Joinery shops, sign makers and technical colleges cut whole 5 × 10 ft sheets of board, plastic and aluminium. A hand-fed saw cannot follow a curve, and clamps get in the cutter's way. They need a floor-standing CNC gantry router table, chosen from a catalogue and delivered on a fork truck. One person must be able to load and run it.

It must hold full and quarter sheets flat without clamps. The buyer has a vacuum pump (0.8 bar below atmosphere, hose for 76 mm pipe), overhead extraction with a 100 mm hose, and compressed air for a cutting mist. The air is dusty. A stop must be in reach at the base, on the handset and on the gantry, and must never let the tool drop.

The maker is a sheet-metal and machine shop. Neither its press brake nor its mill takes a piece as long as this table.

| Target | Value |
|---|---|
| Yearly volume | 200 |
| Cutting area | 3,048 × 1,524 mm, to every edge |
| Load on the bed | 300 kg, spread |
| Work passing under the gantry | 80 mm high |
| Vertical tool travel | at least 130 mm |
| Speed | 20 m/min level, 5 m/min vertical |
| Steady cutting force, level | 250 N |
| Extra tooling on the head | 25 kg |
| Spindle | 3.5 kW, 18,000 rpm, shanks to 16 mm |
| Repeatability | ±0.1 mm |
| Spindle at rest after a stop | within 4 s |
| Supply | 230 V three-phase, 25 A; load 5.2 kW |
| Bed height | 650 to 850 mm |
| Floor room, head anywhere | 4.6 × 2.2 m |
| Mass | at most 1,600 kg |
| Fork blades | 150 × 50 mm, 1,200 long, centres 500 to 900 mm |

---

**What has to move, and how hard**

I allow 93 kg for the gantry, 30 kg for the carriage and 22 kg for the slide with its spindle. With 25 kg of tooling, 170 kg moves lengthwise. The slide then weighs 47 kg × 9.81 = 461 N. These masses are estimates until the first machine is weighed.

**1. The sheet stays still**

A moving bed under a fixed gantry needs twice the sheet length, 6.1 m, and the room is 4.6 m. So the bed is fixed and the gantry travels.

The spindle hangs 281 mm ahead of the beam's middle. To cut the left edge, the beam must therefore run past the bed. The base is 3,720 mm long, the bed is flush with its right end, and a 672 mm deck fills the left. The control cabinet uses the space below that deck.

**2. Rails on the upright sides**

Rails on top of the sides would catch chips and stand beside the sheet being loaded. I put one size 25 rail on each upright side face, centred at 622 mm, with the rack above it and an angle cover over both. The bed, at 750 mm, is then the highest part of the base.

**3. A welded base made in short lengths**

- Each side is three lengths of 5 mm S235, 1,240 mm each, bent once and butt-welded.
- The 150 × 22 rail bars are also in three lengths. Their joints miss those of the sides.
- The rail and rack seat is milled after welding, one length at a time, so weld distortion is cut away. The welded base is too long for the shop's mill, so this needs a portable mill clamped to the base.
- Feet stand 1,760 mm apart. With the carriage at one end, one side carries about 1,190 N. The bar alone, with its seat milled out, would sag 1,190 × 1,760³ / (48 × 210,000 × 5.8×10⁶) = 0.11 mm, and the side welded below it stiffens it further.
- Two box tubes run through the base for the forks, at 780 mm centres, with openings of 196 × 102 mm.

**4. Holding a sheet, or a quarter of one**

One large vacuum area would leak wherever a small sheet left it bare. Four zones of 1,524 × 762 mm each have their own valve.

Each zone is a 25 mm phenolic panel with a grid of 6 mm grooves. A feeder of 36 × 16 mm runs both ways from the port, giving 2 × 576 = 1,152 mm² against the valve's 1,134 mm². A 12 mm MDF spoilboard lies on top and passes the vacuum to the work.

At a friction of 0.3, a 250 N cut needs 833 N of hold. Over the 0.90 m² inside one gasket that is 0.01 bar. The pump's 0.8 bar leaves a wide margin for leakage through the MDF.

**5. A light beam that is stiff enough**

A 150 × 200 × 6 steel tube would weigh about 62 kg and need pads welded on. An extruded 6061 beam of 140 × 190 mm weighs about 40 kg and has its rail and rack pads in the section.

Between the supports, 250 N bends it sideways by 250 × 1,672³ / (48 × 69,000 × 22×10⁶) = 0.016 mm. Its underside is 96 mm above the spoilboard.

The two supports are A356 sand castings. One pattern serves both sides, so 400 a year share it. Each casting hides a drive.

**6. Racks for the long axes**

A 25 mm ball screw spanning 3.1 m whips at roughly 500 rpm. With a 25 mm lead it would have to turn at 800 rpm. A rack has no such limit.

A pinion straight on the motor gives only 2 N m / 0.015 m = 133 N. A 3:1 toothed belt raises this to 2 × 3 / 0.015 × 0.9 = 360 N running, and 810 N from the motor's 4.5 N m. The 2 N m running torque is an estimate to be tested. At 20 m/min the motor turns at 637 rpm.

X has a drive on each side, so the gantry isn't dragged from one end. With the carriage at its end stop, one side takes 97 % of the cutting force, or 243 N.

Each drive plate swings on a pivot that lies on the rack's pitch line, so drive force has no lever on it. A 217 N spring at twice the pinion's lever presses the pinion in with 434 N, of which an X unit's weight takes 45 N. At peak force the teeth part with 810 × tan 20° = 295 N. The spring's seat also limits the pinion's lift to 0.7 mm, too little to jump a tooth.

**7. A screw for the vertical axis**

On a rack and a pinion of 15 mm radius, the slide's weight would turn the shaft with 6.9 N m. On a 16 × 5 ball screw it is 461 × 0.005 / 2π = 0.37 N m, and the motor's power-off brake holds 2 N m.

The drive gives 1,100 N running, which needs 1,100 × 0.005 / (2π × 0.9) = 0.97 N m from a 1.9 N m motor. After lifting the slide, 640 N is left.

The Z blocks are 132 mm apart, and the cutter tip is 229 mm below their middle. A 250 N cut loads the lower pair with 250 × 229 / 132 + 125 = 559 N. The slide's weight, taken at the spindle's axis 122 mm ahead of the screw, adds 461 × 122 / 132 = 426 N. That is little for size 25 blocks, rated at some 20 kN each.

**8. Ends of travel**

On the level axes, rubber buffers meet steel posts, which for the gantry are sleeved in urethane. The vertical slide meets posts in urethane sleeves. At full speed the gantry holds ½ × 170 × 0.333² = 9.4 J, shared by two buffers. The rail runs 19 mm past the blocks at the right-hand stop, so the blocks stay on it while the rubber gives.

**9. Chips, lines and stopping**

A printed hood surrounds the cutter. Its rear half comes off by two thumb screws for a tool change. Energy chains run outside the far side, behind the beam and over the carriage housing, clear of the sheet.

Four stop buttons in series drop the Z brake and, as modelled, cut the axis supply at once. The inverter brakes the spindle, and its supply opens after 3 s.

**Making it**

- Base plates: laser-cut. Tubes, rail bars and bed bearers: sawn. All are welded in a jig.
- Supports and their covers: sand cast with 1.5° draft on the support, then milled on the working faces.
- Beam: extruded. Its seats are milled on a router, as it is too long for the mill.
- Rail covers: sawn and drilled. Square outer corners could cut someone walking past, so these are filed by hand to a radius of 10 mm.
- Carriage and slide plates: milled from ground 6061 plate.
- Housing, mast and guards: laser-cut and folded.
- Bed panels: routed. Hood: printed in PETG.
- Bought: rails, racks, ball screw, motors, spindle, valves, chains and switchgear.

**Putting it together**

1. Weld the base, mill its seats and paint it. Fit and level the feet.
2. Fit the cabinet, valves, risers, bed panels, spoilboard and deck.
3. Fit the X rails, racks, covers, blocks and supports.
4. Bolt on the beam, square it, then ream and dowel it.
5. Fit the X drives, built on the bench, and the Y rails and rack. Then fit the carriage, the Y drive, the Z rails and screw, and the slide.
6. Add the spindle head, mast and hose, then the X and Y chains, the housing, the Z chain and the lines.
7. Test earth and stops, home the axes, square the gantry and skim the spoilboard.
8. For delivery, lock the gantry in the middle of the base and the carriage in the middle of the beam. Under each support's cover, an M8 × 60 screw in a 33 mm steel tube holds the support to its rail bar. An M8 × 90 in a 40 mm tube holds the carriage to the beam. All three come out before the first start; the model shows only their holes.

For service, a support cover comes off by four screws to reach its X drive. The cabinet opens from the left end.

**Check against the brief**

- Yearly volume, 200: the processes suit it; not costed.
- One person to load and run it: open. A full sheet of 18 mm MDF weighs 3.05 × 1.52 × 0.018 × 750 = 63 kg, too much for one person to lift. The model has no loading aid, so the buyer must be asked for a sheet lifter.
- Dusty air: the cabinet has gaskets and IP54 filters; its cooling with clogged mats has to be tested.
- Buyer's connections: met, 76.1 mm vacuum pipe, 100 mm dust hose and 6 mm air line.
- Cutting area: reached between the stops, which lie 5 mm past every edge. Limit switches that trip just as the cutter's axis reaches the edge would leave no room for scatter. The screw heads that trip them are therefore set to do so 3 mm past the edge, 5 − 3 = 2 mm short of the stops, and their setting has to be tested.
- Holding full and quarter sheets: to be tested with the buyer's pump.
- Bed load, 300 kg: met; it presses with 300 × 9.81 / (3.048 × 1.524) = 634 N/m². Bearers stand at most 508 mm apart, so the panel, 19 mm thick under its grooves, bends with 0.000634 × 508² / 8 / (19² / 6) = 0.34 N/mm². Phenolic laminate bears about 100.
- Work height: met, 96 mm.
- Vertical travel: met, 150 mm between the stops, of which about 139 mm lie below the home switch.
- Speeds: geared for 20 and 5 m/min; to be tested under load.
- Cutting force: 360 N available on Y, the weaker axis, leaving 110 N for friction; to be tested.
- Extra tooling, 25 kg: met by the Z drive and brake.
- Spindle: met, 3.5 kW, 18,000 rpm, ER25 collet for shanks to 16 mm.
- Repeatability: to be tested.
- Spindle stop within 4 s: to be tested.
- Stops in reach: met, on the base's left end, the keypad and each gantry support. Tool held: the brake has five times the torque that the slide's weight needs; how far the slide sinks before it bites has to be tested.
- Supply: not shown. 5.2 kW draws 5,200 / (√3 × 230) = 13.1 A at a power factor of 1, behind a 25 A breaker. Rectifiers draw more, and the motor supply loads only two phases, so the busiest phase has to be worked out from the makers' input currents.
- Bed height: met, 750 mm.
- Floor room: met by the machine, about 4.2 × 2.14 m with the head at its limits, where the chain behind the beam loops out past its near end. The extraction hose can sag out beyond the near side, and has to be hung clear.
- Mass: 1,375 kg estimated, within a tenth; to be weighed.
- Forks: met. The heel stops at the gantry or chain tray, so the blades reach about 220 mm past the middle. That middle lies 979 mm from the heel, and the buyer has yet to be asked for a truck rated for the mass at that distance. Gantry and carriage could roll while the table is carried, so both are screwed fast. If the truck brakes at half a g, the gantry with all it carries pushes with 145 × 9.81 / 2 = 711 N, and the carriage with its slide with 52 × 9.81 / 2 = 255 N. An M8 screw tightened to 10 N m clamps with about 6,250 N and holds 940 N by friction; the gantry has two, the carriage one.

Trade-offs I accept:

- Seats milled in three lengths can have small steps at the joints, so the rails must be checked there.
- The steppers have no encoders, so a lost step shows only at the next homing.

Open points, not yet in the model that follows:

- A safe stop of the gantry is missed, and release waits for it. X and Y have no brakes, so after a stop the gantry runs on against friction alone. The drives must brake both axes before their supply opens, and the supports need contact edges that trip the stop, as does the cable duct, which leads the far support when the gantry runs left; the run-on has to be tested against the edges' give.
- For this, the controller needs a stop signal, and the axis supply a delay of its own. In the spindle's 3 s, a gantry that the controller fails to brake would drive on 0.333 × 3 = 1.0 m. The edges' give, fixing and wiring have to be worked out with that delay.
- The portable mill changes no part, but has to prove itself on the first base.

design.py (build123d, millimetres) builds the pieces and their assembly, and ends with product, the parts list, where each made piece names the folder of its shop programs. Its other words: bodies: what moves as one, the first standing still; joins: how the copies of a body hold; joints: a tree, each at 0 in the pose drawn; stops: copies that meet at the end of a range; loops: pins that close a linkage; couples: gears, screws, belts and cables; springs: their two ends; cables: drawn only; order: each copy with the way it comes from, and how far; show: about six seconds of the product at work; carries: the load of its use; yearly: how many are made in a year; spec: the ratings, loads, sizes and flows of such a product; drives: what moves each axis; tools: tool points with their payload; tolerances: datums, sizes and fits that matter, by piece. Part 1 of 5:

FILE: design.py
"""CNC gantry router table, 5 x 10 ft: welded base, vacuum bed, moving gantry, carriage and Z slide."""

import collections
import contextlib
import functools
import math

from build123d import *


PITCH = {3: 0.5, 4: 0.7, 5: 0.8, 6: 1, 8: 1.25, 10: 1.5, 12: 1.75, 20: 2.5}
CLEAR = {3: 3.4, 4: 4.5, 5: 5.5, 6: 6.6, 8: 9, 10: 11}
COUNTERBORE = {5: 10, 6: 11, 8: 14}
CLINCH_HOLE = {4: 5.4, 5: 6.4}
LOW = (Align.CENTER, Align.CENTER, Align.MIN)
HIGH = (Align.CENTER, Align.CENTER, Align.MAX)


def grid(xs, ys):
    return [(x, y) for x in xs for y in ys]


def both(v, about=0):
    return (about - v, about + v)


def row(count, pitch, about=0):
    return [about + (k - (count - 1) / 2) * pitch for k in range(count)]


def ring(radius, count, start=0):
    return [(radius * math.cos(a), radius * math.sin(a)) for a in (math.radians(start + 360 * k / count) for k in range(count))]


# Base. The sides of its plates are drawn at their height above the floor.
BASE_L, BASE_Z, SIDE_T, PLATE = 3720, 92, 5, 6
RAIL_Y, SEAT_DEPTH = 800, 3  # the seat of each X rail and rack is milled into its bar after welding
BAND_Y, BAND_Z, BAR_H, BAR_T = RAIL_Y + SEAT_DEPTH, 540, 150, 22
SKIRT_Y, KINK_Z, KINK_R = 730, 160, 16
LEAN = math.atan2(BAND_Y - SKIRT_Y, BAND_Z - KINK_Z)
BAR_TOP = BAND_Z + BAR_H
PANEL_L = BASE_L / 3  # each side is three butt-welded lengths, ground flush, to suit the brake
BAR_MIDDLE = 1520  # each rail bar is three butt-welded lengths too, to suit the mill; their joints miss those of the sides
BAR_LENGTHS = {"left": (-BASE_L / 2, -BAR_MIDDLE / 2), "middle": both(BAR_MIDDLE / 2), "right": (BAR_MIDDLE / 2, BASE_L / 2)}  # as seen from outside
POCKET_X, POCKET_Z, POCKET, POCKET_R = 390, 157, (196, 102), 12
FORK_TUBE = (220, 120, 6)
FOOT_BAR, FOOT_Y, FOOT_STUD = (200, 1652, 20), 790, 20
FOOT_X = row(3, (BASE_L - FOOT_BAR[0]) / 2)
FOOT_BOSS = (56, 22, PLATE)

# Bed
BED_L, BED_W, BED_Z = 3048, 1524, 750
SPOIL_T, BED_T = 12, 25
BED_X = (BASE_L - BED_L) / 2
BEARER_Z = BED_Z - SPOIL_T - BED_T
BEARER, BEARER_COLUMN = (80, 1520, 12), 23
BULKHEAD_X = [BED_X - BED_L / 2 + k * BED_L / 6 for k in range(6)]
BULKHEAD_Z, WINDOW, WINDOW_AT = 230, (400, 320), (420, 440)
END_BEARER_X = BASE_L / 2 - PLATE - BEARER[0] / 2
ZONE = (BED_L / 2, BED_W / 2)
ZONE_X = both(ZONE[0] / 2, BED_X)
ZONE_SCREWS = grid((*both(ZONE[0] / 2 - BEARER_COLUMN), *both(BED_L / 12 - BEARER_COLUMN)), row(3, 355))
BED_COUNTERBORE, WASHER_M8 = (18, 12), 1.6
BEARER_ROWS = sorted({side * ZONE[1] / 2 + y for side in (-1, 1) for _, y in ZONE_SCREWS})
GROOVE, GROOVE_X, GROOVE_Y, GASKET_W = 6, row(29, 50), row(14, 50), 4
PORT_D, PORT_AT = 40, (0, GROOVE_Y[-2])
FEEDER = (2 * GROOVE_X[-2], 36, 16)  # leads from the port to every cross groove, with 2 x 576 mm2 for the valve's 1134
DECK_L, DECK_T = BASE_L - BED_L, 4
DECK_SCREWS = grid(both(DECK_L / 2 - BEARER_COLUMN), (*BEARER_ROWS[:2], *BEARER_ROWS[-2:]))
MANIFOLD, MANIFOLD_L, MANIFOLD_Z = (300, 100, 6), 1640, 470
MANIFOLD_ROOM = 5  # beside and over the tube, which lies on the sills of the bulkheads; EN 10219 allows 1.8 on its width and 2.6 of bow
PORT_Y = ZONE[1] / 2 - PORT_AT[1]
VALVE_PORTS, VALVE_SCREWS, VALVE_H, VALVE_BORE = grid(both(ZONE[0] / 2), both(PORT_Y)), grid(both(32), both(26)), 130, 38
SOCKET_D, SPIGOT_L, SEAL_AT, SEAL_GROOVE, VALVE_SEAL_DEPTH = 50, 15, 8, (45, 4), 2.3  # O-ring 45 x 3
RISER_D, RISER_COLLAR, PORT_SEAL = 80, (48, 5), (10, 7.2)  # the foam ring under the bed, free and fitted, takes 1.2 of scatter in height and 4 sideways
RISER_L = BEARER_Z - MANIFOLD_Z - MANIFOLD[1] / 2 - VALVE_H - PORT_SEAL[1]
PIPE, STUB_L, OUTLET_OUT, OUTLET_ROOM = (76.1, 3.6), 60, 70, 1.2  # DN65 pipe; it runs square through the far side, and the pump's hose goes on outside
OUTLET_X = BED_X - MANIFOLD_L / 2 - PLATE - STUB_L
OUTLET_RUN = (SKIRT_Y + (MANIFOLD_Z - KINK_Z) * math.tan(LEAN)) * math.cos(LEAN)
OUTLET_Z = MANIFOLD_Z - OUTLET_RUN * math.sin(LEAN)
COVER_SECTION, COVER_SCREW_X, COVER_HOLE_D = (60, 22, 4), row(10, 400), 7

# Profile rails, size 25: 23 wide, 22 high, M6 screws at 60; the X rails are ordered with holes at 80
RAIL_W, RAIL_H, RAIL_SEAT, BLOCK_L = 23, 22, 13, 84
X_BLOCK_H, X_BLOCK_W, X_BLOCK_HOLES = 36, 70, grid(both(22.5), both(28.5))
BLOCK_H, BLOCK_W, BLOCK_THREAD, BLOCK_HOLES = 40, 48, 8, grid(both(17.5), both(17.5))
X_RAIL_Z, X_RAIL_L, X_RAIL_HOLES, X_BLOCK_X = 622, 3440, row(43, 80), both(75)  # the rail runs on, so that the blocks stay on it through the buffers' stroke
Y_RAIL_Z, Y_RAIL_L, Y_RAIL_HOLES, Y_BLOCK_Y = (876, 1018), 1910, row(32, 60), both(95)
Z_RAIL_Y, Z_RAIL_Z, Z_RAIL_L, Z_RAIL_HOLES, Z_BLOCK_Z = both(75), 1050, 400, row(7, 60), (917, 1049)

# Racks and pinions: module 1.5, 20 degrees. An X rack is two butted lengths, drawn as one
MODULE, PINION_TEETH, BACKLASH, RACK_SIZE, RACK_HOLE_AT, RACK_HOLE_D = 1.5, 20, 0.1, 20, 10.5, 6.2
TOOTH_PITCH, PINION_R = math.pi * MODULE, MODULE * PINION_TEETH / 2
X_RACK_TEETH, X_RACK_HOLES = 744, row(22, 160)
Y_RACK_TEETH, Y_RACK_HOLES = 366, row(11, 160)
PINION_Z = 653
RACK_BACK = PINION_R + RACK_SIZE - MODULE  # from the pinion's axis
X_SEAT = (-RAIL_W / 2, PINION_Z + RACK_BACK - X_RAIL_Z)  # its shoulders, from the rail's centre line

# Travel between the hard stops, and where the axes stand. The cutter passes each edge of the bed by 5 mm.
GANTRY_X, X_ENDS = 975, (-1474, 1584)
CARRIAGE_Y, Y_ENDS = 20, both(BED_W / 2 + 5)
Z_RANGE = (-20, 130)  # at the lower stop the collet nut is 5 over a new spoilboard
POST, SLEEVE_D, POST_Z = (18, 25, 8), 25, 566  # a stop post: across, high, and its screw
BUFFER_D, BUFFER_H = 25, 30
LUG_X, BUFFER_ANGLE, BUFFER_ANGLE_Y, BUFFER_BEVEL = -118, (50, 30, 5), (-30, 15), 35  # its lower end is sawn aslant to pass the targets
LUG_REACH = BUFFER_ANGLE[2] / 2 + BUFFER_H + SLEEVE_D / 2
END_POSTS = grid(both(1782), [640])
SENSOR_D, SENSOR_L, SENSOR_GAP = 12, 100, 2  # M12 x 1; behind each lock nut 15 or more of thread stay free for the lead's M12 coupling nut (IEC 61076-2-101)
TARGET_H, TARGET_PAST = 6, 6  # a screw's head at each end of X and Y trips the home switch 2 mm ahead of the buffer
X_SENSOR_X, X_SENSOR_Z = -60, 546

# Beam. From here on, x counts from the beam's middle.
BEAM_W, BEAM_H, BEAM_L, BEAM_Z = 140, 190, 1956, 848
BEAM_WALL, BEAM_FRONT, BEAM_FLOOR, BEAM_CORNER = 10, 12, 15, 16
BEAM_TOP = BEAM_Z + BEAM_H
RIDGE, BEAM_SOLE = (5, 3), 1.5  # the shoulders of rails and rack, and the stock on the underside
END_SCREWS, END_COVER_T = grid(both(60), both(84)), 3
Y_PINION_X = 21.5
Y_TRAY, Y_TRAY_Y, Y_TRAY_Z, Y_TRAY_SCREWS = (120, 30, 3), (-975, 830), 851, row(6, 320)
Y_TRAY_SCREW_Z = 20
BEAM_PORT_D, BEAM_PORT_AT, BEAM_EARTHS = 40, (700, 950), grid((770, 810), [950])

# Gantry support: origin on the pinion's axis in its inner face, y up, z outward
SUPPORT_Y, SUPPORT_D, SUPPORT_WALL, SUPPORT_BACK = RAIL_Y + X_BLOCK_H, 119, 7, 12
SUPPORT_TOP, BEAM_SEAT_Y = BEAM_Z - PINION_Z, SUPPORT_Y - 4
SUPPORT_OUTLINE = [(124, -140), (138, -98), (138, 39), (83, SUPPORT_TOP)]
SUPPORT_ROOF, ROOF_SEAT = 16, (58, 34)
DRAFT = 1.5
BLOCK_SCREWS = [(x + u, X_RAIL_Z - PINION_Z + v) for x in X_BLOCK_X for u, v in X_BLOCK_HOLES]
BEAM_BOLTS, BEAM_DOWELS, DOWEL_L, ROOF_PORT = grid(both(42), (45, 95)), grid(both(42), [70]), 30, (0, 70)  # x, z
LUG_HOLES = grid((LUG_X + 12, LUG_X + 36), [POST_Z - PINION_Z - 21])
SENSOR_HOLE, X_SENSOR_OUT = (X_SENSOR_X, X_SENSOR_Z - PINION_Z), SUPPORT_Y - BAND_Y - TARGET_H - SENSOR_GAP
SUPPORT_LOCK = (40, -90)  # for transport, an M8 screw goes through here into the rail bar, with the gantry in the middle of the base
GANTRY_STOP_AT, STOP_HOLE_D = (0.45, 32), 22.5  # a stop button on the upper flank: the share of its length, and z
DUCT_HOLES = [(62, -120), (90, -120), (105, 55)]  # one support serves both sides, so the near one has these too
DUCT_X, DUCT_Y, DUCT_W, DUCT_LIP = (52, 122, 200), (-230, -108, 190), 122, 52
COMB, COMB_Y, COMB_SCREWS = (116, 20, 20), (-110, 150), both(52.5)
CHAIN_BRACKET_HOLES, CHAIN_BRACKET_X = grid(both(20), [-120]), (-32, 48)
SHELL_SCREWS = [*grid(both(114), [-126]), *grid(both(72), [181])]
SHELL_H, SHELL_SKIRT, SHELL_BEVEL, SHELL_WALL, SHELL_SEAT = 24, 5, 40, 5, 6
SHAFT_HOLE_D, RIB, RIB_Y, BOSS_D = 52, 22, (-32, 44), 26

# Drive unit, in the support's coordinates
PINION_FACE, NECK_D, NECK_FILLET, SHAFT_D, SHAFT_END = (-34, -14), 20, 1.5, 15, 122.5
BEARING_D, BEARING_W, BEARING_Z, PRESS_FIT = 35, 11, (2, 93), 0.02  # 6202; the one at the pinion is located, in a bore N6 behind a circlip
SLIP_FIT, BEARING_FLOAT, WAVE_T = 0.02, 2, 0.4  # the one at the pulley slides in its bore, on a wave spring
CIRCLIP, CIRCLIP_GROOVE, CIRCLIP_LAND = (29, 1.5), (37, 1.6), 3  # DIN 472, 35 x 1.5
BARREL_D, BARREL_BORE, BARREL_FLANGE, BARREL_SCREWS = 45, 30, (72, 8), ring(30, 3, 30)
DRIVE_Z, DRIVE_T, DRIVE_STOCK = 94, 14.5, 15  # the plate is faced to size, as its thickness sets its end play
PIVOT_X, GUIDES, GUIDE_D = 75, [(-75, 30), (0, -68)], 16  # the pivot lies on the rack's pitch line, so the drive force has no lever on it
SLEEVE, SLEEVE_HEAD, THRUST_WASHER, PIVOT_BUSH_D, PIVOT_BUSH_L, END_PLAY = 12, (24, 3), (24, 1.5), 14, 12, 0.05
SLEEVE_SCREW = 6  # tightened to 10 N m, which the sleeve's foot bears without sinking into the aluminium
SLEEVE_SHANK, SLEEVE_BORE = SLEEVE - 0.03, SLEEVE_SCREW + 0.4
DRIVE_SEAT = DRIVE_Z - THRUST_WASHER[1]
SLEEVE_L = DRIVE_T + 2 * THRUST_WASHER[1] + END_PLAY
EAR, PIVOT_EAR, TAIL = (90, 50), 58, 32
# The spring gives 18 N/mm x 12 = 217 N, or 434 N at the pinion; the teeth part with 810 x tan 20 = 295 N, and an X unit weighs 45 N
SPRING_POCKET, SPRING, SPRING_COILS, SPRING_FREE = (12.5, 12), (12, 2, 28), 9, 40
SEAT, SEAT_SCREW, LIFT_GAP = (20, 35, DRIVE_T + 2 * THRUST_WASHER[1]), 11, 1.5
SEAT_POCKET = SPRING[2] - SPRING_POCKET[1] - LIFT_GAP
SEAT_AWAY = EAR[1] / 2 - SPRING_POCKET[1] + SPRING[2] + SEAT_SCREW
BELT_PITCH, BELT_W, BELT_T, BELT_Z, PULLEY_TEETH, MOTOR_TEETH = 5, 15, 1.7, 120, 60, 20
BELT_CENTRES = 107.8  # for a belt of 425
PULLEY_D, MOTOR_PULLEY_D = (n * BELT_PITCH / math.pi - 1.14 for n in (PULLEY_TEETH, MOTOR_TEETH))
PULLEY_HUB, PULLEY_W, PULLEY_RECESS = (32, 6), 18, (24, 6)
BELT_GROOVE = (1.6, 2.16, 0.45)  # HTD 5M: radius, depth and tip radius
PULLEY_Z = BEARING_Z[1] + BEARING_W + 1
KEY, KEY_Z = (5, 14), 113.5  # DIN 6885
NEMA34, NEMA34_L, NEMA34_PILOT, NEMA34_HOLES, TENSION = 86, 80, 73, grid(both(34.8), both(34.8)), 4
SOCKET, NEMA34_SOCKET, NEMA23_SOCKET = (16, 12), 24, 85  # across and long, and how far behind the mounting face
NEMA23, NEMA23_L, NEMA23_PILOT, NEMA23_HOLES = 57, 116, 38.1, grid(both(23.57), both(23.57))

# Carriage. From here on, y counts from the carriage's middle.
CARRIAGE_W, CARRIAGE_T, CARRIAGE_Z = 260, 40, (BEAM_Z, 1255)
CARRIAGE_BACK = BEAM_W / 2 + BLOCK_H
CARRIAGE_FRONT = CARRIAGE_BACK + CARRIAGE_T
CHANNEL, CARRIAGE_SEAT, CARRIAGE_EARTHS = (70, 20), 18, grid([-100], (1215, 1240))
Y_DRIVE_Z = BEAM_TOP + 2 - PINION_FACE[0]
SHELF_T, SHELF_X, SHELF_FORK = 20, -75, (104, 65)
SHELF_Z = Y_DRIVE_Z + DRIVE_SEAT - SHELF_T
SHELF_SCREW_Y, SHELF_ARM_X, SHELF_ARM_Y = (-110, -50, 50, 110), (-55, 10), 108
HANGER_T, HANGER_X, HANGER_Z = 15, (-280, -75), 970
Y_BUFFERS = grid([HANGER_X[1] - BUFFER_D / 2], (985, 1005))  # one on each face of the hanger
Y_POSTS = [(end + SHELF_ARM_Y + side * ((HANGER_T + POST[0]) / 2 + BUFFER_H), z) for end, side, (_, z) in zip(Y_ENDS, (-1, 1), Y_BUFFERS)]
MIST_AT, MIST_BOX, MIST_SCREWS = (-235, 1040), (84, 110, 56), grid(both(25), [66])
Y_SENSOR_AT, Z_SENSOR_AT, Z_SENSOR_GAP = (116, 947), (44, 1222), 1
CARRIAGE_LOCK = (-116, 947)  # for transport, an M8 screw goes through here into the beam, with the carriage in its middle
Y_TARGETS = [(end + Y_SENSOR_AT[0] + past, Y_SENSOR_AT[1]) for end, past in zip(Y_ENDS, both(TARGET_PAST))]
SHEET, HOUSING_X, HOUSING_Z, HOUSING_NOTCH = 1.5, (-210, 152), (1046, 1330), (-78, 1187)
HOUSING_SCREWS = [(-53, SHELF_Z + SHELF_T / 2), (128, 1085), (128, 1235)]
CLIP_AT, LID_SCREWS = (-53, 1251), grid((-143, 110), [1314])
LID_Z, LID_HIP, LID_FRONT = (1292, 1400), 65, 196

# Z axis: ball screw 16 x 5, nut 28 with a flange of 48 on a circle of 38
LEAD, SCREW_X = 5, CARRIAGE_FRONT - CHANNEL[1] + 29
Z_HEAD, Z_HEAD_Z, Z_HEAD_SCREWS = (58, 69.8, 90), 1165, grid(both(27), (1196, 1226))
Z_HEAD_LEAD_IN = 0.8  # on the two edges that enter the carriage plate's channel
THRUST_D, THRUST_W, JOURNAL_D, CAP_T, CAP_SCREWS = 28, 8, 12, 6, grid(both(17), both(17))
CAP_GAP = 0.2  # the cap bears on the outer ring alone
COLLAR_H, LOCK_NUT_H, LOCK_KEY_D = 6, 8, 6
LOCK_KEY_Z = 2 * THRUST_W + COLLAR_H + LOCK_NUT_H / 2
NUT_BRACKET, NUT_Z, NUT_D, NUT_FLANGE_T, NUT_SCREWS = (56, 64, 36), 950, 28, 10, ring(19, 4, 45)
NUT_BRACKET_SCREWS = grid(both(24), both(10, NUT_Z + NUT_BRACKET[2] / 2))
COUPLING_Z, COUPLING_SCREWS = 48, (7, 25)
Z_POST, Z_SLEEVE_D, FLAT = (14, 18, 6), 17, 0.5
Z_POSTS = grid([0], (NUT_Z + Z_RANGE[0] - Z_SLEEVE_D / 2, NUT_Z + NUT_BRACKET[2] + NUT_FLANGE_T + Z_RANGE[1] + Z_SLEEVE_D / 2))

# Z slide
SLIDE_W, SLIDE_T, SLIDE_SEAT, SLIDE_Z = 206, 20, 13, (857, 1097)
SLIDE_BACK = CARRIAGE_FRONT + BLOCK_H
SLIDE_EDGE_HOLES, SLIDE_EARTH_Y = row(5, 32, 1022), -20
SPINDLE_PLATE_W, SPINDLE_PLATE_SCREWS = 150, grid(both(64), (870, 1084))
SPINDLE_BACK = SLIDE_BACK + 2 * SLIDE_T
SPINDLE_BODY, SPINDLE_Z, SPINDLE_SCREWS = (102, 105), (860, 1100), grid(both(30), (910, 1060))
SPINDLE_BOX_Z, SPINDLE_SOCKET = (882, 952), (77, 18, 966)
SPINDLE_X = SPINDLE_BACK + SPINDLE_BODY[0] / 2
NOSE_Z, TIP_Z, BIT, FLUTES = 783, 754, (6, 50), 17  # the cutter stands 21 out of the nut
EDGE_SCREW_X, GUARD_SCREW_Z, MAST_SCREW_Z = SPINDLE_BACK - SLIDE_T / 2, (885, 920), (997, 1030, 1062)
HOOD_DROP = 20  # in slots of the guards. At its highest, as here, the hood's rim is 10 over the nut's face
MIXER_SCREWS = grid([-22], (965, 1035))
THICK_SHEET = 3
MAST_X, MAST_Z = 401, (1296, 1560)
MAST_CHEEK = [(383, MAST_Z[1]), (211, 1072), (211, 985), (247, 985), (386, 1277)]
BRIDGE, BRIDGE_SCREWS = (40, 12), both(11)
GUARD_OUTLINE = [(338, 854), (310, 920), (272, 980), (250, 980), (211, 946), (211, 854)]
HOOD_D, HOOD_Z, HOOD_WALL, HOOD_TOP, HOOD_EYE, BRUSH_H = 170, (785, 848), 4, 8, 70, 30
HOOD_SCREW_X, HOOD_SCREW_Y, HOOD_EARS, HOOD_EAR_T = (10, 36), 62, grid(both(96), [806]), 8
LANCE_X, LANCE_Z, LANCE_T, NOZZLE_Y, NOZZLE_Z, MIST_WINDOW_D = (-44, 22), 872, 10, -92, 822, 9
HOSE_D, HOSE_WALL, HOSE_RIB, HOSE_PITCH = 100, 1.5, 1.4, 14  # suction hose is sold by its bore
HOSE_OUTSIDE = HOSE_D + 2 * (HOSE_WALL + HOSE_RIB)
DUCT_MOUTH, DUCT_ANGLE, DUCT_SPIGOT, BEAD = (176, 858), 55, 36, (28, 1.2)
HOSE_X, HOSE_HANGER_Z, HOSE_HANGER_SCREWS = 524, 1390, grid(both(20), [1366])
HOSE_WAY = [(503, 0, 938), (541, 0, 1030), (546, 0, 1145), (530, 0, 1290), (HOSE_X, 0, HOSE_HANGER_Z), (516, -24, 1452), (500, -82, 1474),
            (485, -138, 1448), (480, -162, 1385), (476, -188, 1316), (448, -240, 1270), (395, -292, 1262), (320, -350, 1293),
            (210, -405, 1355), (125, -450, 1428), (35, -490, 1530), (-35, -520, 1635), (-105, -550, 1745), (-165, -578, 1875)]

# The strip that is taped to the bed
STRIP, STRIP_Y, TAPE = (BED_L, 330, 3), -370, (48, 0.3)

# Energy chains: pitch, height, width
X_CHAIN, Y_CHAIN, Z_CHAIN = (90, 50, 106), (50, 36, 76), (50, 36, 46)
CHAIN_WALL, CHAIN_PIN = 3, 10
CHAIN_LINKS, CAMBER, CAMBER_LINKS = 25, 5.5, 4
X_CHAIN_Y, X_CHAIN_Z, X_CHAIN_ENDS, X_CHAIN_CURL = 900, (235, 450), (-20, 45), 4
X_TRAY, X_TRAY_X, X_TRAY_BRACKET_X = (120, 40, 4), (-260, 1850), row(4, 670, 830)
X_TRAY_Z = X_CHAIN_Z[0] - X_CHAIN[1] / 2 - X_TRAY[2]
Y_CHAIN_X, Y_CHAIN_ENDS, Y_CHAIN_CURL = -149, (-255, -140), 5
Y_CHAIN_Z = (Y_TRAY_Z + Y_TRAY[2] + Y_CHAIN[1] / 2, SHELF_Z + Y_CHAIN[1] / 2)
Z_CHAIN_START = (-290, 1260)
Z_CHAIN_HEADINGS = [152, 152, 147, 118, 82, 42, 6, *[-1] * 9, -5, -28, -46, -50, -52]
Z_FOOT_WINDOW, AIR_HOLES, AIR_HOLE_D = (34, 24), grid([67], both(13)), 12
CABLE_SLOT, CABLE_Z, CABLE_SLOT_X = (110, 30), 320, -380

# Control cabinet: origin in the middle of its back wall, y up, z toward the end panel
CABINET, CABINET_T, CABINET_Z, CABINET_LIP, CORNER_SLIT = (1120, 520, 200), 2, 400, 28, 0.3
CABINET_SCREWS = [*grid(both(CABINET[0] / 2 + 20), row(3, 220)), *grid(row(5, 250), both(CABINET[1] / 2 + 20))]
SEAL_T, SEAL_GAP = 2, 1.7  # the flat gaskets under cabinet and cover, free and fitted
OPENING, OPENING_X, DOOR_LAP = (880, 460), -80, 22
DOOR_SCREWS = [*grid(row(5, OPENING[0] / 4 + 5), both(OPENING[1] / 2 + 10)), *grid(both(OPENING[0] / 2 + 10), both(80))]
FANS, VENTS, FAN_SCREWS, VENT_D = grid((-240, 40), [-150]), grid((-240, 40), [150]), grid(both(52.5), both(52.5)), 114
FILTER, FILTER_MAT = (135, 14), 9
PANEL_HOLES = {"Stop button": (510, 215, 22), "Isolator": (425, 215, 22), "Network socket": (500, 90, 22), "Keypad gland": (520, -40, 20), "Mains gland": (450, -180, 25)}
CRADLE_AT, CRADLE_SCREWS, KEYPAD = (680, 190), grid(both(30), [20]), (120, 200, 36)
CABINET_SLOT_AT, VALVE_LANES, VALVE_LIFT = (-340, CABLE_Z - CABINET_Z), row(4, 8), 10
BOARD, BOARD_AT, BOARD_HOLES, STANDOFF_L = (160, 100, 1.6), (-190, -180), grid(row(3, 75), both(45)), 10
CHANNEL_X, PLUG_Y, INLET_X = row(10, 14), 33, 48  # the board's plugs
DIN_RAIL, DIN_RAIL_AT, DIN_RAIL_SCREWS = (470, 35, 7.5), (140, -180), grid(row(3, 228), [0])  # top-hat rail to EN 60715
SCREWED_GEAR = {  # width, height, depth, and the places of its copies; the inverter has 100 of air above it and 50 at each side
    "Inverter": ((130, 220, 140), [(-40, 48)]),
    "Motor supply": ((60, 215, 115), [(-185, 48)]),
    "Stepper drive": ((52, 150, 100), grid(row(4, 66, -360), [90])),
    "Mains filter": ((70, 110, 60), [(240, 70)]),
    "Motion controller": ((110, 160, 35), [(130, 70)]),
    "Braking resistor": ((40, 165, 20), [(325, 70)]),
}
RAIL_GEAR = {name: (size, grid(xs, [DIN_RAIL_AT[1]])) for name, size, xs in (
    ("Terminal block", (80, 50, 52), [-40]), ("Safety relay", (45, 100, 118), [30]), ("Control supply", (50, 130, 118), [85]),
    ("Contactor", (45, 80, 92), [192, 142]), ("Branch fuses", (72, 85, 70), [256]), ("Breaker", (54, 85, 77), [325]))}
GEAR, GEAR_EAR = SCREWED_GEAR | RAIL_GEAR, 7
GEAR_SCREWS = [(x, y + v) for (_, h, _), places in SCREWED_GEAR.values() for x, y in places for v in both(h / 2 + GEAR_EAR)]
BACK_NUTS = GEAR_SCREWS + [(DIN_RAIL_AT[0] + x, DIN_RAIL_AT[1] + y) for x, y in DIN_RAIL_SCREWS]
EARTH_BAR, EARTH_AT, EARTH_WAYS, EARTH_SCREWS = (150, 12, 14), (-420, -200), row(8, 14), grid(both(67), [0])
PANEL_EARTH_AT, COVER_EARTH_AT, LUG = (410, -235), (-400, -190), (20, 1.5)
MAINS_PLUG_AT = (180, 30 - CABINET_Z, 320)  # the cord is several metres long, and is drawn short
MAINS_CABLE_D, POWER_CABLE_D, BRANCH_CABLE_D, KEYPAD_CABLE_D = 16, 12, 7, 8  # 4 x 4 mm2 in rubber and in PVC; 2 x 1.5 mm2


# Features that many pieces share

def sink(d, depth):
    """A flat-bottomed hole at each of the current locations."""
    Cylinder(d / 2, depth, align=HIGH, mode=Mode.SUBTRACT)


def tapped(d, depth):
    """A blind thread at each of the current locations, drilled three pitches deeper."""
    sink(d, depth)
    sink(round(d - PITCH[d] + 0.01, 1), depth + 3 * PITCH[d])


def counterbored(d, depth, through):
    sink(CLEAR[d], through)
    sink(COUNTERBORE[d], depth)


def face_at(origin, normal, x_dir=None):
    return Plane(origin, x_dir=x_dir or ((0, 1, 0) if normal[0] else (1, 0, 0)), z_dir=normal)


def holes_in(normal, points):
    """Locations on a face, given as points in the piece."""
    return Locations(*[face_at(p, normal) for p in points])


def block(xs, ys, zs, mode=Mode.ADD):
    with Locations(Pos(*(sum(v) / 2 for v in (xs, ys, zs)))):
        Box(*(abs(b - a) for a, b in (xs, ys, zs)), mode=mode)


def rod(d, z0, z1, at=(0, 0), mode=Mode.ADD):
    with Locations((*at, z0)):
        Cylinder(d / 2, z1 - z0, align=LOW, mode=mode)


def turned(profile, mode=Mode.ADD):
    """Revolves a profile of (radius, z) about z."""
    with BuildSketch(Plane.XZ) as section:
        Polygon(*profile, align=None)
    revolve(section.sketch, Axis.Z, mode=mode)


def mirrored(half):
    """A symmetric outline from its right half, which runs upward."""
    return [*half, *[(-x, y) for x, y in reversed(half)]]


def flange(plane, a, b, angle, t, r, leaf):
    """Bends a flange off the edge a to b of a sheet that lies on plane, to the left of that edge.
    leaf is its straight length, or its outline from the middle of the edge. Gives the flange's plane."""
    a, b = plane.from_local_coords(a), plane.from_local_coords(b)
    edge, width = Plane((a + b) / 2, x_dir=b - a, z_dir=plane.z_dir), (b - a).length
    axis = Axis(edge.from_local_coords((0, 0, t + r if angle > 0 else -r)), edge.x_dir * math.copysign(1, angle))
    with BuildSketch(Plane(edge.from_local_coords((0, 0, t / 2)), x_dir=edge.x_dir, z_dir=edge.y_dir)) as root:
        Rectangle(width, t)
    revolve(root.sketch, axis, abs(angle))
    bent = Plane(axis.position + (edge.origin - axis.position).rotate(axis, abs(angle)), x_dir=edge.x_dir, z_dir=edge.z_dir.rotate(axis, abs(angle)))
    with BuildSketch(bent) as outline:
        Polygon(*(leaf if isinstance(leaf, list) else mirrored([(width / 2, 0), (width / 2, leaf)])), align=None)
    extrude(outline.sketch, t, dir=bent.z_dir)
    return bent


def mist_aim(x):
    """From a lance's nozzle to the cutter's edge; origin on the floor under the spindle's axis."""
    nozzle = Vector(x, NOZZLE_Y, NOZZLE_Z)
    return Plane(nozzle, z_dir=Vector(0, 0, TIP_Z + 2) - nozzle)


def chain_holes(chain):
    """The two screws of a chain's end bracket, from its pin: along the chain and across it."""
    return grid([0.7 * chain[0]], both(chain[2] / 2 - 13))


def chain_way(start, pitch, headings):
    """The pins of a chain whose links have these headings."""
    pins = [start]
    for a in map(math.radians, headings):
        pins.append((pins[-1][0] + pitch * math.cos(a), pins[-1][1] + pitch * math.sin(a)))
    return pins


def solve(miss, low, high):
    """Where a rising function passes zero."""
    for _ in range(32):
        low, high = ((low + high) / 2, high) if miss((low + high) / 2) < 0 else (low, (low + high) / 2)
    return low


def rolled_chain(axis, straight):
    """The X or Y chain with so many links lying flat. The next ones curl up, and the last arch to the moving end.
    Gives the place of the axis at which it lies so, and the headings of the links."""
    pitch, (low, high), curled = {"X": (X_CHAIN[0], X_CHAIN_Z, X_CHAIN_CURL), "Y": (Y_CHAIN[0], Y_CHAIN_Z, Y_CHAIN_CURL)}[axis]

    def headings(curl):
        return [curl * min(max((k - straight) / curled, 0), 1) + CAMBER * max(k + CAMBER_LINKS - CHAIN_LINKS, 0) for k in range(1, CHAIN_LINKS + 1)]

    shape = headings(solve(lambda curl: high - low - chain_way((0, 0), pitch, headings(curl))[-1][1], 110, 200))
    reach = chain_way((0, 0), pitch, shape)[-1][0]
    return X_CHAIN_ENDS[0] + reach - X_CHAIN_ENDS[1] - GANTRY_X if axis == "X" else Y_CHAIN_ENDS[0] - reach - Y_CHAIN_ENDS[1] - CARRIAGE_Y, shape


@functools.cache
def chain_headings(axis, place):
    rising = 1 if axis == "X" else -1
    return rolled_chain(axis, solve(lambda straight: rising * (rolled_chain(axis, straight)[0] - place), 0, CHAIN_LINKS - 6))[1]


Z_CHAIN_END = chain_way(Z_CHAIN_START, Z_CHAIN[0], Z_CHAIN_HEADINGS)[-1]
BRIDGE_AT = Pos(Z_CHAIN_END[0], 0, Z_CHAIN_END[1]) * Rot(0, -Z_CHAIN_HEADINGS[-1], 0) * Pos(0.7 * Z_CHAIN[0], 0, Z_CHAIN[1] / 2)


# Base

def inside_y(z):
    """Half the width between the leaning sides at that height."""
    return SKIRT_Y + (z - KINK_Z) * math.tan(LEAN) - SIDE_T / math.cos(LEAN)


def side_panel(pockets=(), slots=(), outlets=()):
    """Origin under the middle of its inner face; y up, z outward."""
    setback = KINK_R * math.tan(LEAN / 2)
    skirt = KINK_Z - BASE_Z - setback
    slope = (BAND_Z - KINK_Z) / math.cos(LEAN) - setback - SIDE_T * math.tan(LEAN)
    with BuildPart() as panel:
        block(both(PANEL_L / 2), (0, skirt), (0, SIDE_T))
        leaning = flange(Plane.XY, (-PANEL_L / 2, skirt), (PANEL_L / 2, skirt), math.degrees(LEAN), SIDE_T, KINK_R, slope)
        up = lambda z: (z - KINK_Z) / math.cos(LEAN) - setback
        for x in pockets:
            for plane, low, top in ((Plane.XY, POCKET_Z - POCKET[1] / 2 - BASE_Z, skirt + 2 * POCKET_R), (leaning, -2 * POCKET_R, up(POCKET_Z + POCKET[1] / 2))):
                with BuildSketch(plane.offset(-1)):
                    with Locations((x, (low + top) / 2)):
                        RectangleRounded(POCKET[0], top - low, POCKET_R)
                extrude(amount=20, mode=Mode.SUBTRACT)
        for x in outlets:
            with Locations(leaning):
                rod(PIPE[0] + OUTLET_ROOM, 0, SIDE_T, (x, up(OUTLET_Z) + OUTLET_ROOM / 2), Mode.SUBTRACT)  # the pipe lies in the bottom of its hole
        for x in slots:
            with BuildSketch(leaning):
                with Locations((x, up(CABLE_Z))):
                    RectangleRounded(*CABLE_SLOT, 8)
            extrude(amount=SIDE_T, mode=Mode.SUBTRACT)
    return panel.part


def make_side_panel():
    return side_panel()


def make_pocket_panel_near():
    return side_panel(both(POCKET_X))


def make_pocket_panel_far():
    return side_panel(both(POCKET_X), [-CABLE_SLOT_X], [-OUTLET_X])


def x_stops(hand):
    """Along a rail bar: the posts that the gantry's buffers meet, and the targets of its home switch."""
    ends = sorted(hand * x for x in X_ENDS)
    return ([(x + LUG_X + reach, POST_Z) for x, reach in zip(ends, both(LUG_REACH))],
            [(x + X_SENSOR_X + past, X_SENSOR_Z) for x, past in zip(ends, both(TARGET_PAST))])


def rail_bar(length, side="near"):
    """Origin on the rail's centre line in its seat, in the middle of the base; y up, z outward. 
    The seat and its two shoulders are milled together on the welded base: the rail stands on the lower one, and the rack lies against the upper."""
    (posts, targets), (x0, x1) = x_stops(1 if side == "near" else -1), BAR_LENGTHS[length]
    with BuildPart() as bar:
        block((x0, x1), (BAND_Z - X_RAIL_Z, BAR_TOP - X_RAIL_Z), (SEAT_DEPTH - BAR_T, SEAT_DEPTH))
        block((x0, x1), X_SEAT, (0, SEAT_DEPTH), Mode.SUBTRACT)
        for d, points in ((6, [*grid(X_RAIL_HOLES, [X_RAIL_Z]), *targets]), (5, grid(X_RACK_HOLES, [PINION_Z + PINION_R + RACK_HOLE_AT])), (POST[2], [*posts, *END_POSTS, (SUPPORT_LOCK[0], PINION_Z + SUPPORT_LOCK[1])])):
            if places := [(x, z - X_RAIL_Z, SEAT_DEPTH) for x, z in points if x0 < x < x1]:
                with Locations(*places):
                    sink(d, BAR_T)
        with holes_in((0, 1, 0), [(x, BAR_TOP - X_RAIL_Z, SEAT_DEPTH - BAR_T / 2) for x in COVER_SCREW_X if x0 < x < x1]):
            tapped(5, 10)
    return bar.part


def make_rail_bar_middle():
    return rail_bar("middle")


def make_rail_bar_near_left():
    return rail_bar("left", "near")


def make_rail_bar_near_right():
    return rail_bar("right", "near")


def make_rail_bar_far_left():
    return rail_bar("left", "far")


def make_rail_bar_far_right():
    return rail_bar("right", "far")


def cross_outline(top):
    """The upper part of a plate that stands across the base."""
    return [(inside_y(BAND_Z), BAND_Z), (BAND_Y - BAR_T, BAND_Z), (BAND_Y - BAR_T, BAR_TOP), (BEARER[1] / 2, BAR_TOP), (BEARER[1] / 2, top)]


def end_outline():
    return mirrored([(SKIRT_Y - SIDE_T, BASE_Z), (SKIRT_Y - SIDE_T, KINK_Z + SIDE_T * math.tan(LEAN / 2)), *cross_outline(BEARER_Z)])


def make_end_panel():
    with BuildPart() as panel:
        with BuildSketch():
            Polygon(*end_outline(), align=None)
        extrude(amount=PLATE)
    return panel.part


def make_control_panel():
    """The left end of the base, with the cabinet's opening"""
    with BuildPart() as panel:
        with BuildSketch():
            Polygon(*end_outline(), align=None)
            with Locations((OPENING_X, CABINET_Z)):
                RectangleRounded(*OPENING, 15, mode=Mode.SUBTRACT)
        extrude(amount=PLATE)
        with Locations((0, CABINET_Z, PLATE)):
            for x, y, d in PANEL_HOLES.values():
                with Locations((x, y)):
                    sink(d + 0.4, PLATE)
            with Locations(*CABINET_SCREWS):
                sink(6, PLATE)
            with Locations(PANEL_EARTH_AT):
                sink(CLEAR[5], PLATE)
            with Locations(*[(OPENING_X + x, y) for x, y in DOOR_SCREWS], *[(CRADLE_AT[0] + x, CRADLE_AT[1] + y) for x, y in CRADLE_SCREWS]):
                sink(5, PLATE)
    return panel.part


def make_bulkhead():
    with BuildPart() as plate:
        with BuildSketch():
            Polygon(*mirrored([(inside_y(BULKHEAD_Z), BULKHEAD_Z), *cross_outline(BEARER_Z - BEARER[2])]), align=None)
            with Locations(*grid(both(WINDOW_AT[0]), [WINDOW_AT[1]])):
                RectangleRounded(*WINDOW, 60, mode=Mode.SUBTRACT)
            with Locations((0, MANIFOLD_Z + MANIFOLD_ROOM / 2)):
                RectangleRounded(MANIFOLD[0] + 2 * MANIFOLD_ROOM, MANIFOLD[1] + MANIFOLD_ROOM, MANIFOLD[2], mode=Mode.SUBTRACT)
        extrude(amount=PLATE)
    return plate.part


def make_bed_bearer():
    with BuildPart() as bearer:
        Box(*BEARER, align=HIGH)
        with Locations(*grid(both(BEARER_COLUMN), BEARER_ROWS)):
            sink(8, BEARER[2])
    return bearer.part


def box_tube(section, length):
    """Along x, with the corner radii of cold-formed tube."""
    w, h, wall = section
    with BuildSketch(Plane.YZ) as tube:
        RectangleRounded(w, h, 2 * wall)
        RectangleRounded(w - 2 * wall, h - 2 * wall, wall, mode=Mode.SUBTRACT)
    extrude(tube.sketch, length / 2, both=True)


def make_fork_tube():
    with BuildPart() as tube:
        box_tube(FORK_TUBE, 2 * (SKIRT_Y - SIDE_T))
    return tube.part


def make_foot_bar():
    with BuildPart() as bar:
        with BuildSketch():
            RectangleRounded(*FOOT_BAR[:2], 45)
        extrude(amount=FOOT_BAR[2])
        with Locations(*grid([0], both(FOOT_Y))):
            Hole(FOOT_STUD / 2)
    return bar.part


def make_foot_boss():
    with BuildPart() as boss:
        rod(FOOT_BOSS[0], 0, FOOT_BOSS[2])
        Hole(FOOT_BOSS[1] / 2)
    return boss.part


def make_manifold():
    with BuildPart() as manifold:
        box_tube(MANIFOLD, MANIFOLD_L)
        with Locations((0, 0, MANIFOLD[1] / 2)), Locations(*VALVE_PORTS):
            sink(VALVE_BORE, MANIFOLD[2])
            with Locations(*VALVE_SCREWS):
                sink(6, MANIFOLD[2])
    return manifold.part


def manifold_cap(bore=0):
    with BuildPart() as cap:
        with BuildSketch():
            RectangleRounded(MANIFOLD[0] - 4, MANIFOLD[1] - 4, 2 * MANIFOLD[2] - 2)
            if bore:
                Circle(bore / 2, mode=Mode.SUBTRACT)
        extrude(amount=PLATE)
    return cap.part


def make_manifold_cap():
    return manifold_cap()


def make_outlet_cap():
    return manifold_cap(68)


def mitred_pipe(length):
    """Along z, with its long side toward +x."""
    with BuildPart() as pipe:
        rod(PIPE[0], 0, length + PIPE[0])
        Hole(PIPE[0] / 2 - PIPE[1])
        split(bisect_by=Plane((0, 0, length), z_dir=(-1, 0, 1)), keep=Keep.BOTTOM)
    return pipe.part


def make_outlet_stub():
    return mitred_pipe(STUB_L)


def make_outlet_pipe():
    return mitred_pipe(round(OUTLET_RUN) + OUTLET_OUT)


def riser_profile():
    """The outside of the spigot, from its end to the shoulder that stands on the valve."""
    spigot, root, (far, near) = SOCKET_D / 2 - 0.1, SEAL_GROOVE[0] / 2, both(SEAL_GROOVE[1] / 2, -SEAL_AT)
    return [(spigot - 0.8, -SPIGOT_L), (spigot, 1.5 - SPIGOT_L), (spigot, far), (root, far), (root, near), (spigot, near), (spigot, 0)]


def make_riser():
    """Leads a zone valve up to its port. Its spigot carries an O-ring, and its top the foam ring on which the bed panel comes down."""
    collar, top = RISER_COLLAR[0] / 2, RISER_L + RISER_COLLAR[1]
    with BuildPart() as riser:
        turned([*riser_profile(), (RISER_D / 2, 0), (RISER_D / 2, RISER_L), (collar, RISER_L), (collar, top - 1), (collar - 1, top),
                (VALVE_BORE / 2, top), (VALVE_BORE / 2, -SPIGOT_L)])
    return riser.part


def groove_outline(width):
    """The outermost groove of a zone, in which its gasket lies."""
    with BuildSketch() as outline:
        RectangleRounded(2 * GROOVE_X[-1] + width, 2 * GROOVE_Y[-1] + width, width / 2)
    return outline.sketch


def make_bed_panel():
    """One vacuum zone; origin in the middle of its top."""
    land = GROOVE_X[1] - GROOVE_X[0] - GROOVE
    with BuildPart() as panel:
        Box(*ZONE, BED_T, align=HIGH)
        with Locations(PORT_AT):
            sink(PORT_D, BED_T)
        with Locations(*ZONE_SCREWS):
            sink(CLEAR[8], BED_T)
            sink(*BED_COUNTERBORE)
        lands = GridLocations(land + GROOVE, land + GROOVE, len(GROOVE_X) - 1, len(GROOVE_Y) - 1).locations
        grooves = Face(groove_outline(GROOVE).wire(), [place * Wire.make_rect(land, land) for place in lands])
        extrude(grooves, GROOVE, dir=(0, 0, -1), mode=Mode.SUBTRACT, clean=False)
        with BuildSketch() as feeder:
            with Locations(PORT_AT):
                SlotOverall(FEEDER[0] + FEEDER[1], FEEDER[1])
        extrude(feeder.sketch, -FEEDER[2], mode=Mode.SUBTRACT, clean=False)
    return panel.part


def make_deck():
    with BuildPart() as deck:
        with BuildSketch():
            RectangleRounded(DECK_L - 1, BED_W, 3)
            with Locations(*DECK_SCREWS):
                Circle(CLEAR[8] / 2, mode=Mode.SUBTRACT)
        extrude(amount=DECK_T)
    return deck.part


def angle_section(w, h, wall):
    return [(0, 0), (w, 0), (w, wall), (wall, wall), (wall, h), (0, h)]


def make_rail_cover():
    """Keeps chips off the rack and the rail. Its outer corners are filed round by hand, as it is too long for the mill"""
    with BuildPart() as cover:
        with BuildSketch(Plane.YZ):
            Polygon(*angle_section(*COVER_SECTION), align=None)
        extrude(amount=BASE_L / 2, both=True)
        fillet(cover.edges().filter_by(Axis.Z).group_by(Axis.Y)[-1], 10)
        with Locations(*[(x, BAND_Y - BAR_T / 2 - BED_W / 2, COVER_SECTION[2]) for x in COVER_SCREW_X]):
            sink(COVER_HOLE_D, COVER_SECTION[2])
    return cover.part


def make_x_chain_tray():
    w, h, wall = X_TRAY
    with BuildPart() as tray:
        block(X_TRAY_X, both(w / 2), (0, h))
        block(X_TRAY_X, both(w / 2 - wall), (wall, h), Mode.SUBTRACT)
        with Locations(*[(X_CHAIN_ENDS[0] - u, v) for u, v in chain_holes(X_CHAIN)]):
            Hole(2)
    return tray.part


def make_tray_bracket():
    """Stands against the far side; x outward, y up."""
    outside, low = lambda z: inside_y(z) + SIDE_T / math.cos(LEAN), KINK_Z + 6
    tip = X_CHAIN_Y + X_TRAY[0] / 2
    with BuildPart() as bracket:
        with BuildSketch():
            Polygon((outside(low), low), (outside(low) + 40, low), (tip, X_TRAY_Z - 20), (tip, X_TRAY_Z), (outside(X_TRAY_Z), X_TRAY_Z), align=None)
        extrude(amount=PLATE)
    return bracket.part


def stop_post(d, height, screw):
    """Its screw's head lies flush with its end."""
    with BuildPart() as post:
        rod(d, 0, height)
        with Locations((0, 0, height)):
            counterbored(screw, screw, height)
    return post.part


def make_stop_post():
    return stop_post(*POST)


def make_z_stop_post():
    return stop_post(*Z_POST)


# Control cabinet

def make_cabinet():
    """Its walls close at the corners, where the slits are filled with seam sealer before painting"""
    (w, h, d), t = CABINET, CABINET_T
    x, y, depth = w / 2 - t, h / 2 - t, d - 3 * t - SEAL_GAP
    with BuildPart() as cabinet:
        back = Plane.XY.offset(-t)
        block(both(x), both(y), (-t, 0))
        for s in (1, -1):
            for a, b, half in (((-s * (x - 1), s * y), (s * (x - 1), s * y), x - 1), ((s * x, s * (y - 1)), (s * x, -s * (y - 1)), y - 1)):
                wide = half + 1 + t - CORNER_SLIT
                wall = flange(back, a, b, 90, t, t, mirrored([(half, 0), (wide, t), (wide, depth)]))
                flange(wall, (-wide, depth), (wide, depth), -90, t, t, CABINET_LIP)
        with Locations((0, 0, d - SEAL_GAP)), Locations(*CABINET_SCREWS):
            sink(7.5, t)
        with Locations(*BACK_NUTS):
            sink(CLINCH_HOLE[4], t)
        with Locations(EARTH_AT), Locations(*EARTH_SCREWS):
            sink(CLINCH_HOLE[5], t)
        with Locations(BOARD_AT), Locations(*BOARD_HOLES):
            sink(4.2, t)
        with BuildSketch():
            with Locations(CABINET_SLOT_AT):
                RectangleRounded(*CABLE_SLOT, 8)
        extrude(amount=-t, mode=Mode.SUBTRACT)
    return cabinet.part


def make_cabinet_cover():
    with BuildPart() as cover:
        with BuildSketch():
            RectangleRounded(OPENING[0] + 2 * DOOR_LAP, OPENING[1] + 2 * DOOR_LAP, 8)
            with Locations(*DOOR_SCREWS, COVER_EARTH_AT):
                Circle(CLEAR[5] / 2, mode=Mode.SUBTRACT)
            with Locations(*FANS, *VENTS):
                Circle(VENT_D / 2, mode=Mode.SUBTRACT)
                with Locations(*FAN_SCREWS):
                    Circle(CLEAR[4] / 2, mode=Mode.SUBTRACT)
        extrude(amount=CABINET_T)
    return cover.part


def flat_gasket(inside, lap, screws, d):
    with BuildPart() as gasket:
        with BuildSketch():
            RectangleRounded(inside[0] + 2 * lap, inside[1] + 2 * lap, 8)
            RectangleRounded(*inside, 15, mode=Mode.SUBTRACT)
            with Locations(*screws):
                Circle(CLEAR[d] / 2, mode=Mode.SUBTRACT)
        extrude(amount=SEAL_T)
    return gasket.part


def make_cover_gasket():
    return flat_gasket(OPENING, DOOR_LAP, DOOR_SCREWS, 5)


def make_cabinet_gasket():
    return flat_gasket(CABINET[:2], CABINET_LIP + 2 * CABINET_T, CABINET_SCREWS, 6)


def make_keypad_cradle():
    w, t = KEYPAD[0] - 20, CABINET_T
    with BuildPart() as cradle:
        block(both(w / 2), (-KEYPAD[1] / 2 + t, 35), (0, t))
        floor = flange(Plane.XY, (w / 2, t - KEYPAD[1] / 2), (-w / 2, t - KEYPAD[1] / 2), 90, t, t, KEYPAD[2])
        flange(floor, (-w / 2, KEYPAD[2]), (w / 2, KEYPAD[2]), 90, t, t, 24)
        with Locations((0, 0, t)), Locations(*CRADLE_SCREWS):
            sink(CLEAR[5], t)
    return cradle.part


def make_io_board():
    with BuildPart() as board:
        Box(*BOARD, align=LOW)
        with Locations(*BOARD_HOLES):
            Hole(1.6)
    return board.part


# Gantry

def support_outline(inset=0, corner=8, roof=0):
    """The outline at the rim, or one that lies inside it."""
    with BuildSketch() as outline:
        Polygon(*mirrored([*SUPPORT_OUTLINE[:-1], (SUPPORT_OUTLINE[-1][0], SUPPORT_TOP)]), align=None)
        if inset:
            offset(amount=-inset, kind=Kind.INTERSECTION)
        if roof:
            split(bisect_by=Plane.XZ.offset(roof - SUPPORT_TOP), keep=Keep.TOP)
        fillet(outline.vertices(), corner)
    return outline.sketch


def drafted(sketch_at, z0, z1, mode=Mode.ADD):
    """Lofts between the outlines that sketch_at gives for two heights."""
    loft([Plane.XY.offset(z) * sketch_at(z).face() for z in (z0, z1)], ruled=True, mode=mode)


def support_casting(stock=0.0):
    """The support as cast, with that much stock on the faces that are milled."""
    slope = math.tan(math.radians(DRAFT))
    lean = lambda z: (SUPPORT_D + 3 - z) * slope
    rim = SUPPORT_D + stock

    def outside(z):
        return support_outline(lean(z), 12 - lean(z))

    def pad(z):
        with BuildSketch() as top:
            with Locations((0, SUPPORT_TOP + stock + (stock and 3.4 - lean(z)))):
                Rectangle(2 * (SUPPORT_OUTLINE[-1][0] - 9 - lean(z)), 14, align=(Align.CENTER, Align.MAX))
        return top.sketch

    def room(z, corner=4):
        with BuildSketch() as inside:
            add(support_outline(SUPPORT_WALL + lean(z) + corner, 2, SUPPORT_ROOF + 2 + lean(z) + corner))
            with Locations(*SHELL_SCREWS):
                Circle(11 + lean(z) + corner, mode=Mode.SUBTRACT)
            offset(amount=corner)
        return inside.sketch

    with BuildPart() as casting:
        drafted(outside, -stock, rim)
        drafted(pad, -stock, rim)
        with BuildPart(mode=Mode.SUBTRACT) as hollow:
            drafted(room, SUPPORT_BACK, rim)
            fillet(hollow.edges().group_by(Axis.Z)[0], 3)
        for x in both(PIVOT_X):
            with BuildSketch(Plane.XY.offset(DRIVE_SEAT + stock)):
                with Locations((x, sum(RIB_Y) / 2)):
                    RectangleRounded(RIB, RIB_Y[1] - RIB_Y[0], 8)
            extrude(amount=DRIVE_SEAT + stock - SUPPORT_BACK + 1, dir=(0, 0, -1), taper=-1)
        with Locations((*GUIDES[1], DRIVE_SEAT + stock)):
            Cone(BOSS_D / 2 + (DRIVE_SEAT - SUPPORT_BACK) * slope, BOSS_D / 2 - stock * slope, DRIVE_SEAT + stock - SUPPORT_BACK, align=HIGH)
        fillet([edge for edge in casting.edges().filter_by_position(Axis.Z, SUPPORT_BACK - 0.1, SUPPORT_BACK + 0.1)
                if abs(abs(edge.center().X) - PIVOT_X) < RIB and RIB_Y[0] - 3 < edge.center().Y < RIB_Y[1] + 3
                or math.dist(tuple(edge.center())[:2], GUIDES[1]) < BOSS_D], 3)
    return casting.part


def gantry_stop_face():
    """Where the stop button stands on a support's drafted flank."""
    (share, z), slope = GANTRY_STOP_AT, math.tan(math.radians(DRAFT))
    low, top = (Vector(-x, y, z) for x, y in SUPPORT_OUTLINE[-2:])
    along = (top - low).normalized()
    out = Vector(-along.Y, along.X, 0)
    return Plane(low + (top - low) * share - out * (SUPPORT_D + 3 - z) * slope, x_dir=along, z_dir=out - Vector(0, 0, slope))

def hold_downs(rack_side):
    """The pivot and the two guides of a drive plate."""
    return [(PIVOT_X, rack_side * PINION_R), *GUIDES]


def spring_seat_at(rack_side):
    return GUIDES[0][0], GUIDES[0][1] - rack_side * SEAT_AWAY


def make_gantry_support():
    """A hollow casting that hides an X drive."""
    with BuildPart() as support:
        add(support_casting())
        with BuildSketch(Plane.XY.offset(ROOF_SEAT[1])):
            with Locations((0, SUPPORT_TOP - SUPPORT_ROOF)):
                RectangleRounded(2 * ROOF_SEAT[0], 30, 9.5, align=(Align.CENTER, Align.MAX))
        extrude(amount=SUPPORT_D, mode=Mode.SUBTRACT)
        with Locations((0, 0, SUPPORT_BACK)):
            sink(SHAFT_HOLE_D, SUPPORT_BACK)
            with Locations(*BLOCK_SCREWS):
                counterbored(8, 2, SUPPORT_BACK)
            with Locations(SENSOR_HOLE):
                sink(SENSOR_D, SUPPORT_BACK)
            with Locations(SUPPORT_LOCK):
                sink(CLEAR[8], SUPPORT_BACK)
            with Locations(*LUG_HOLES, *CHAIN_BRACKET_HOLES, *DUCT_HOLES):
                sink(6, SUPPORT_BACK)
        with Locations((0, 0, DRIVE_SEAT)):
            with Locations(*hold_downs(1)):
                tapped(SLEEVE_SCREW, 16)
            with Locations(spring_seat_at(1)):
                tapped(6, 14)
        with Locations(gantry_stop_face().offset(1)):
            sink(STOP_HOLE_D, SUPPORT_WALL + 2)
        with Locations((0, 0, SUPPORT_D)), Locations(*SHELL_SCREWS):
            tapped(5, 14)
        for d, depth, points in ((CLEAR[10], SUPPORT_ROOF, BEAM_BOLTS), (8, SUPPORT_ROOF, BEAM_DOWELS), (BEAM_PORT_D, SUPPORT_ROOF, [ROOF_PORT])):
            with holes_in((0, 1, 0), [(x, SUPPORT_TOP, z) for x, z in points]):
                sink(d, depth)
    return support.part


def shell_casting(stock=0.0):
    """The support's bevelled cover as cast; origin in its rim."""
    face = SHELL_H - SHELL_WALL
    with BuildPart() as casting:
        levels = [(-stock, 0.2 - stock / 20, 12), (SHELL_SKIRT, 0.5, 12), (SHELL_H, SHELL_BEVEL, 6)] + [(SHELL_H + stock, SHELL_BEVEL + 0.5, 6)] * (stock > 0)
        loft([Plane.XY.offset(z) * support_outline(inset + 0.3, r).face() for z, inset, r in levels], ruled=True)
        levels = ((-stock, 8 - 1.8 * stock * 0.2, 8), (0.5, 8.2, 8), (face, SHELL_BEVEL + 1, 5))
        loft([Plane.XY.offset(z) * support_outline(inset, r).face() for z, inset, r in levels], ruled=True, mode=Mode.SUBTRACT)
        with Locations((0, 0, -stock)), Locations(*SHELL_SCREWS):
            Cone(8.5 - stock / 10, 9.1, SHELL_SEAT + stock, align=LOW)
    return casting.part


def make_support_cover():
    with BuildPart() as cover:
        add(shell_casting())
        with Locations((0, 0, SHELL_H)), Locations(*SHELL_SCREWS):
            counterbored(5, SHELL_H - SHELL_SEAT + 1, SHELL_H)
    return cover.part


def beam_section():
    """Outline and hollow of the extrusion, as (x, height). It has a pad for each rail and one for the rack."""
    x, c, (shoulder, rise) = BEAM_W / 2, 3, RIDGE
    rails = [p for low, top in beam_rail_seats() for p in ((x, low - shoulder), (x + rise, low - shoulder), (x + rise, top), (x, top))]
    low, top = beam_rack_seat()
    rack = [(top + shoulder, BEAM_H), (top + shoulder, BEAM_H + rise), (low, BEAM_H + rise), (low, BEAM_H)]
    outline = [(c - x, -BEAM_SOLE), (x - c, -BEAM_SOLE), (x, c - BEAM_SOLE), *rails, (x, BEAM_H - c), (x - c, BEAM_H), *rack,
               (c - x, BEAM_H), (-x, BEAM_H - c), (-x, c - BEAM_SOLE)]
    x0, x1, z0, z1, c = BEAM_WALL - x, x - BEAM_FRONT, BEAM_FLOOR, BEAM_H - BEAM_WALL, BEAM_CORNER
    return outline, [(x0 + 6, z0), (x1 - 4, z0), (x1, z0 + 4), (x1, z1 - c), (x1 - c, z1), (x0 + c, z1), (x0, z1 - c), (x0, z0 + 6)]


def beam_rail_seats():
    return [both(RAIL_W / 2, z - BEAM_Z) for z in Y_RAIL_Z]


def beam_rack_seat():
    return Y_PINION_X + RACK_BACK - RACK_SIZE, Y_PINION_X + RACK_BACK
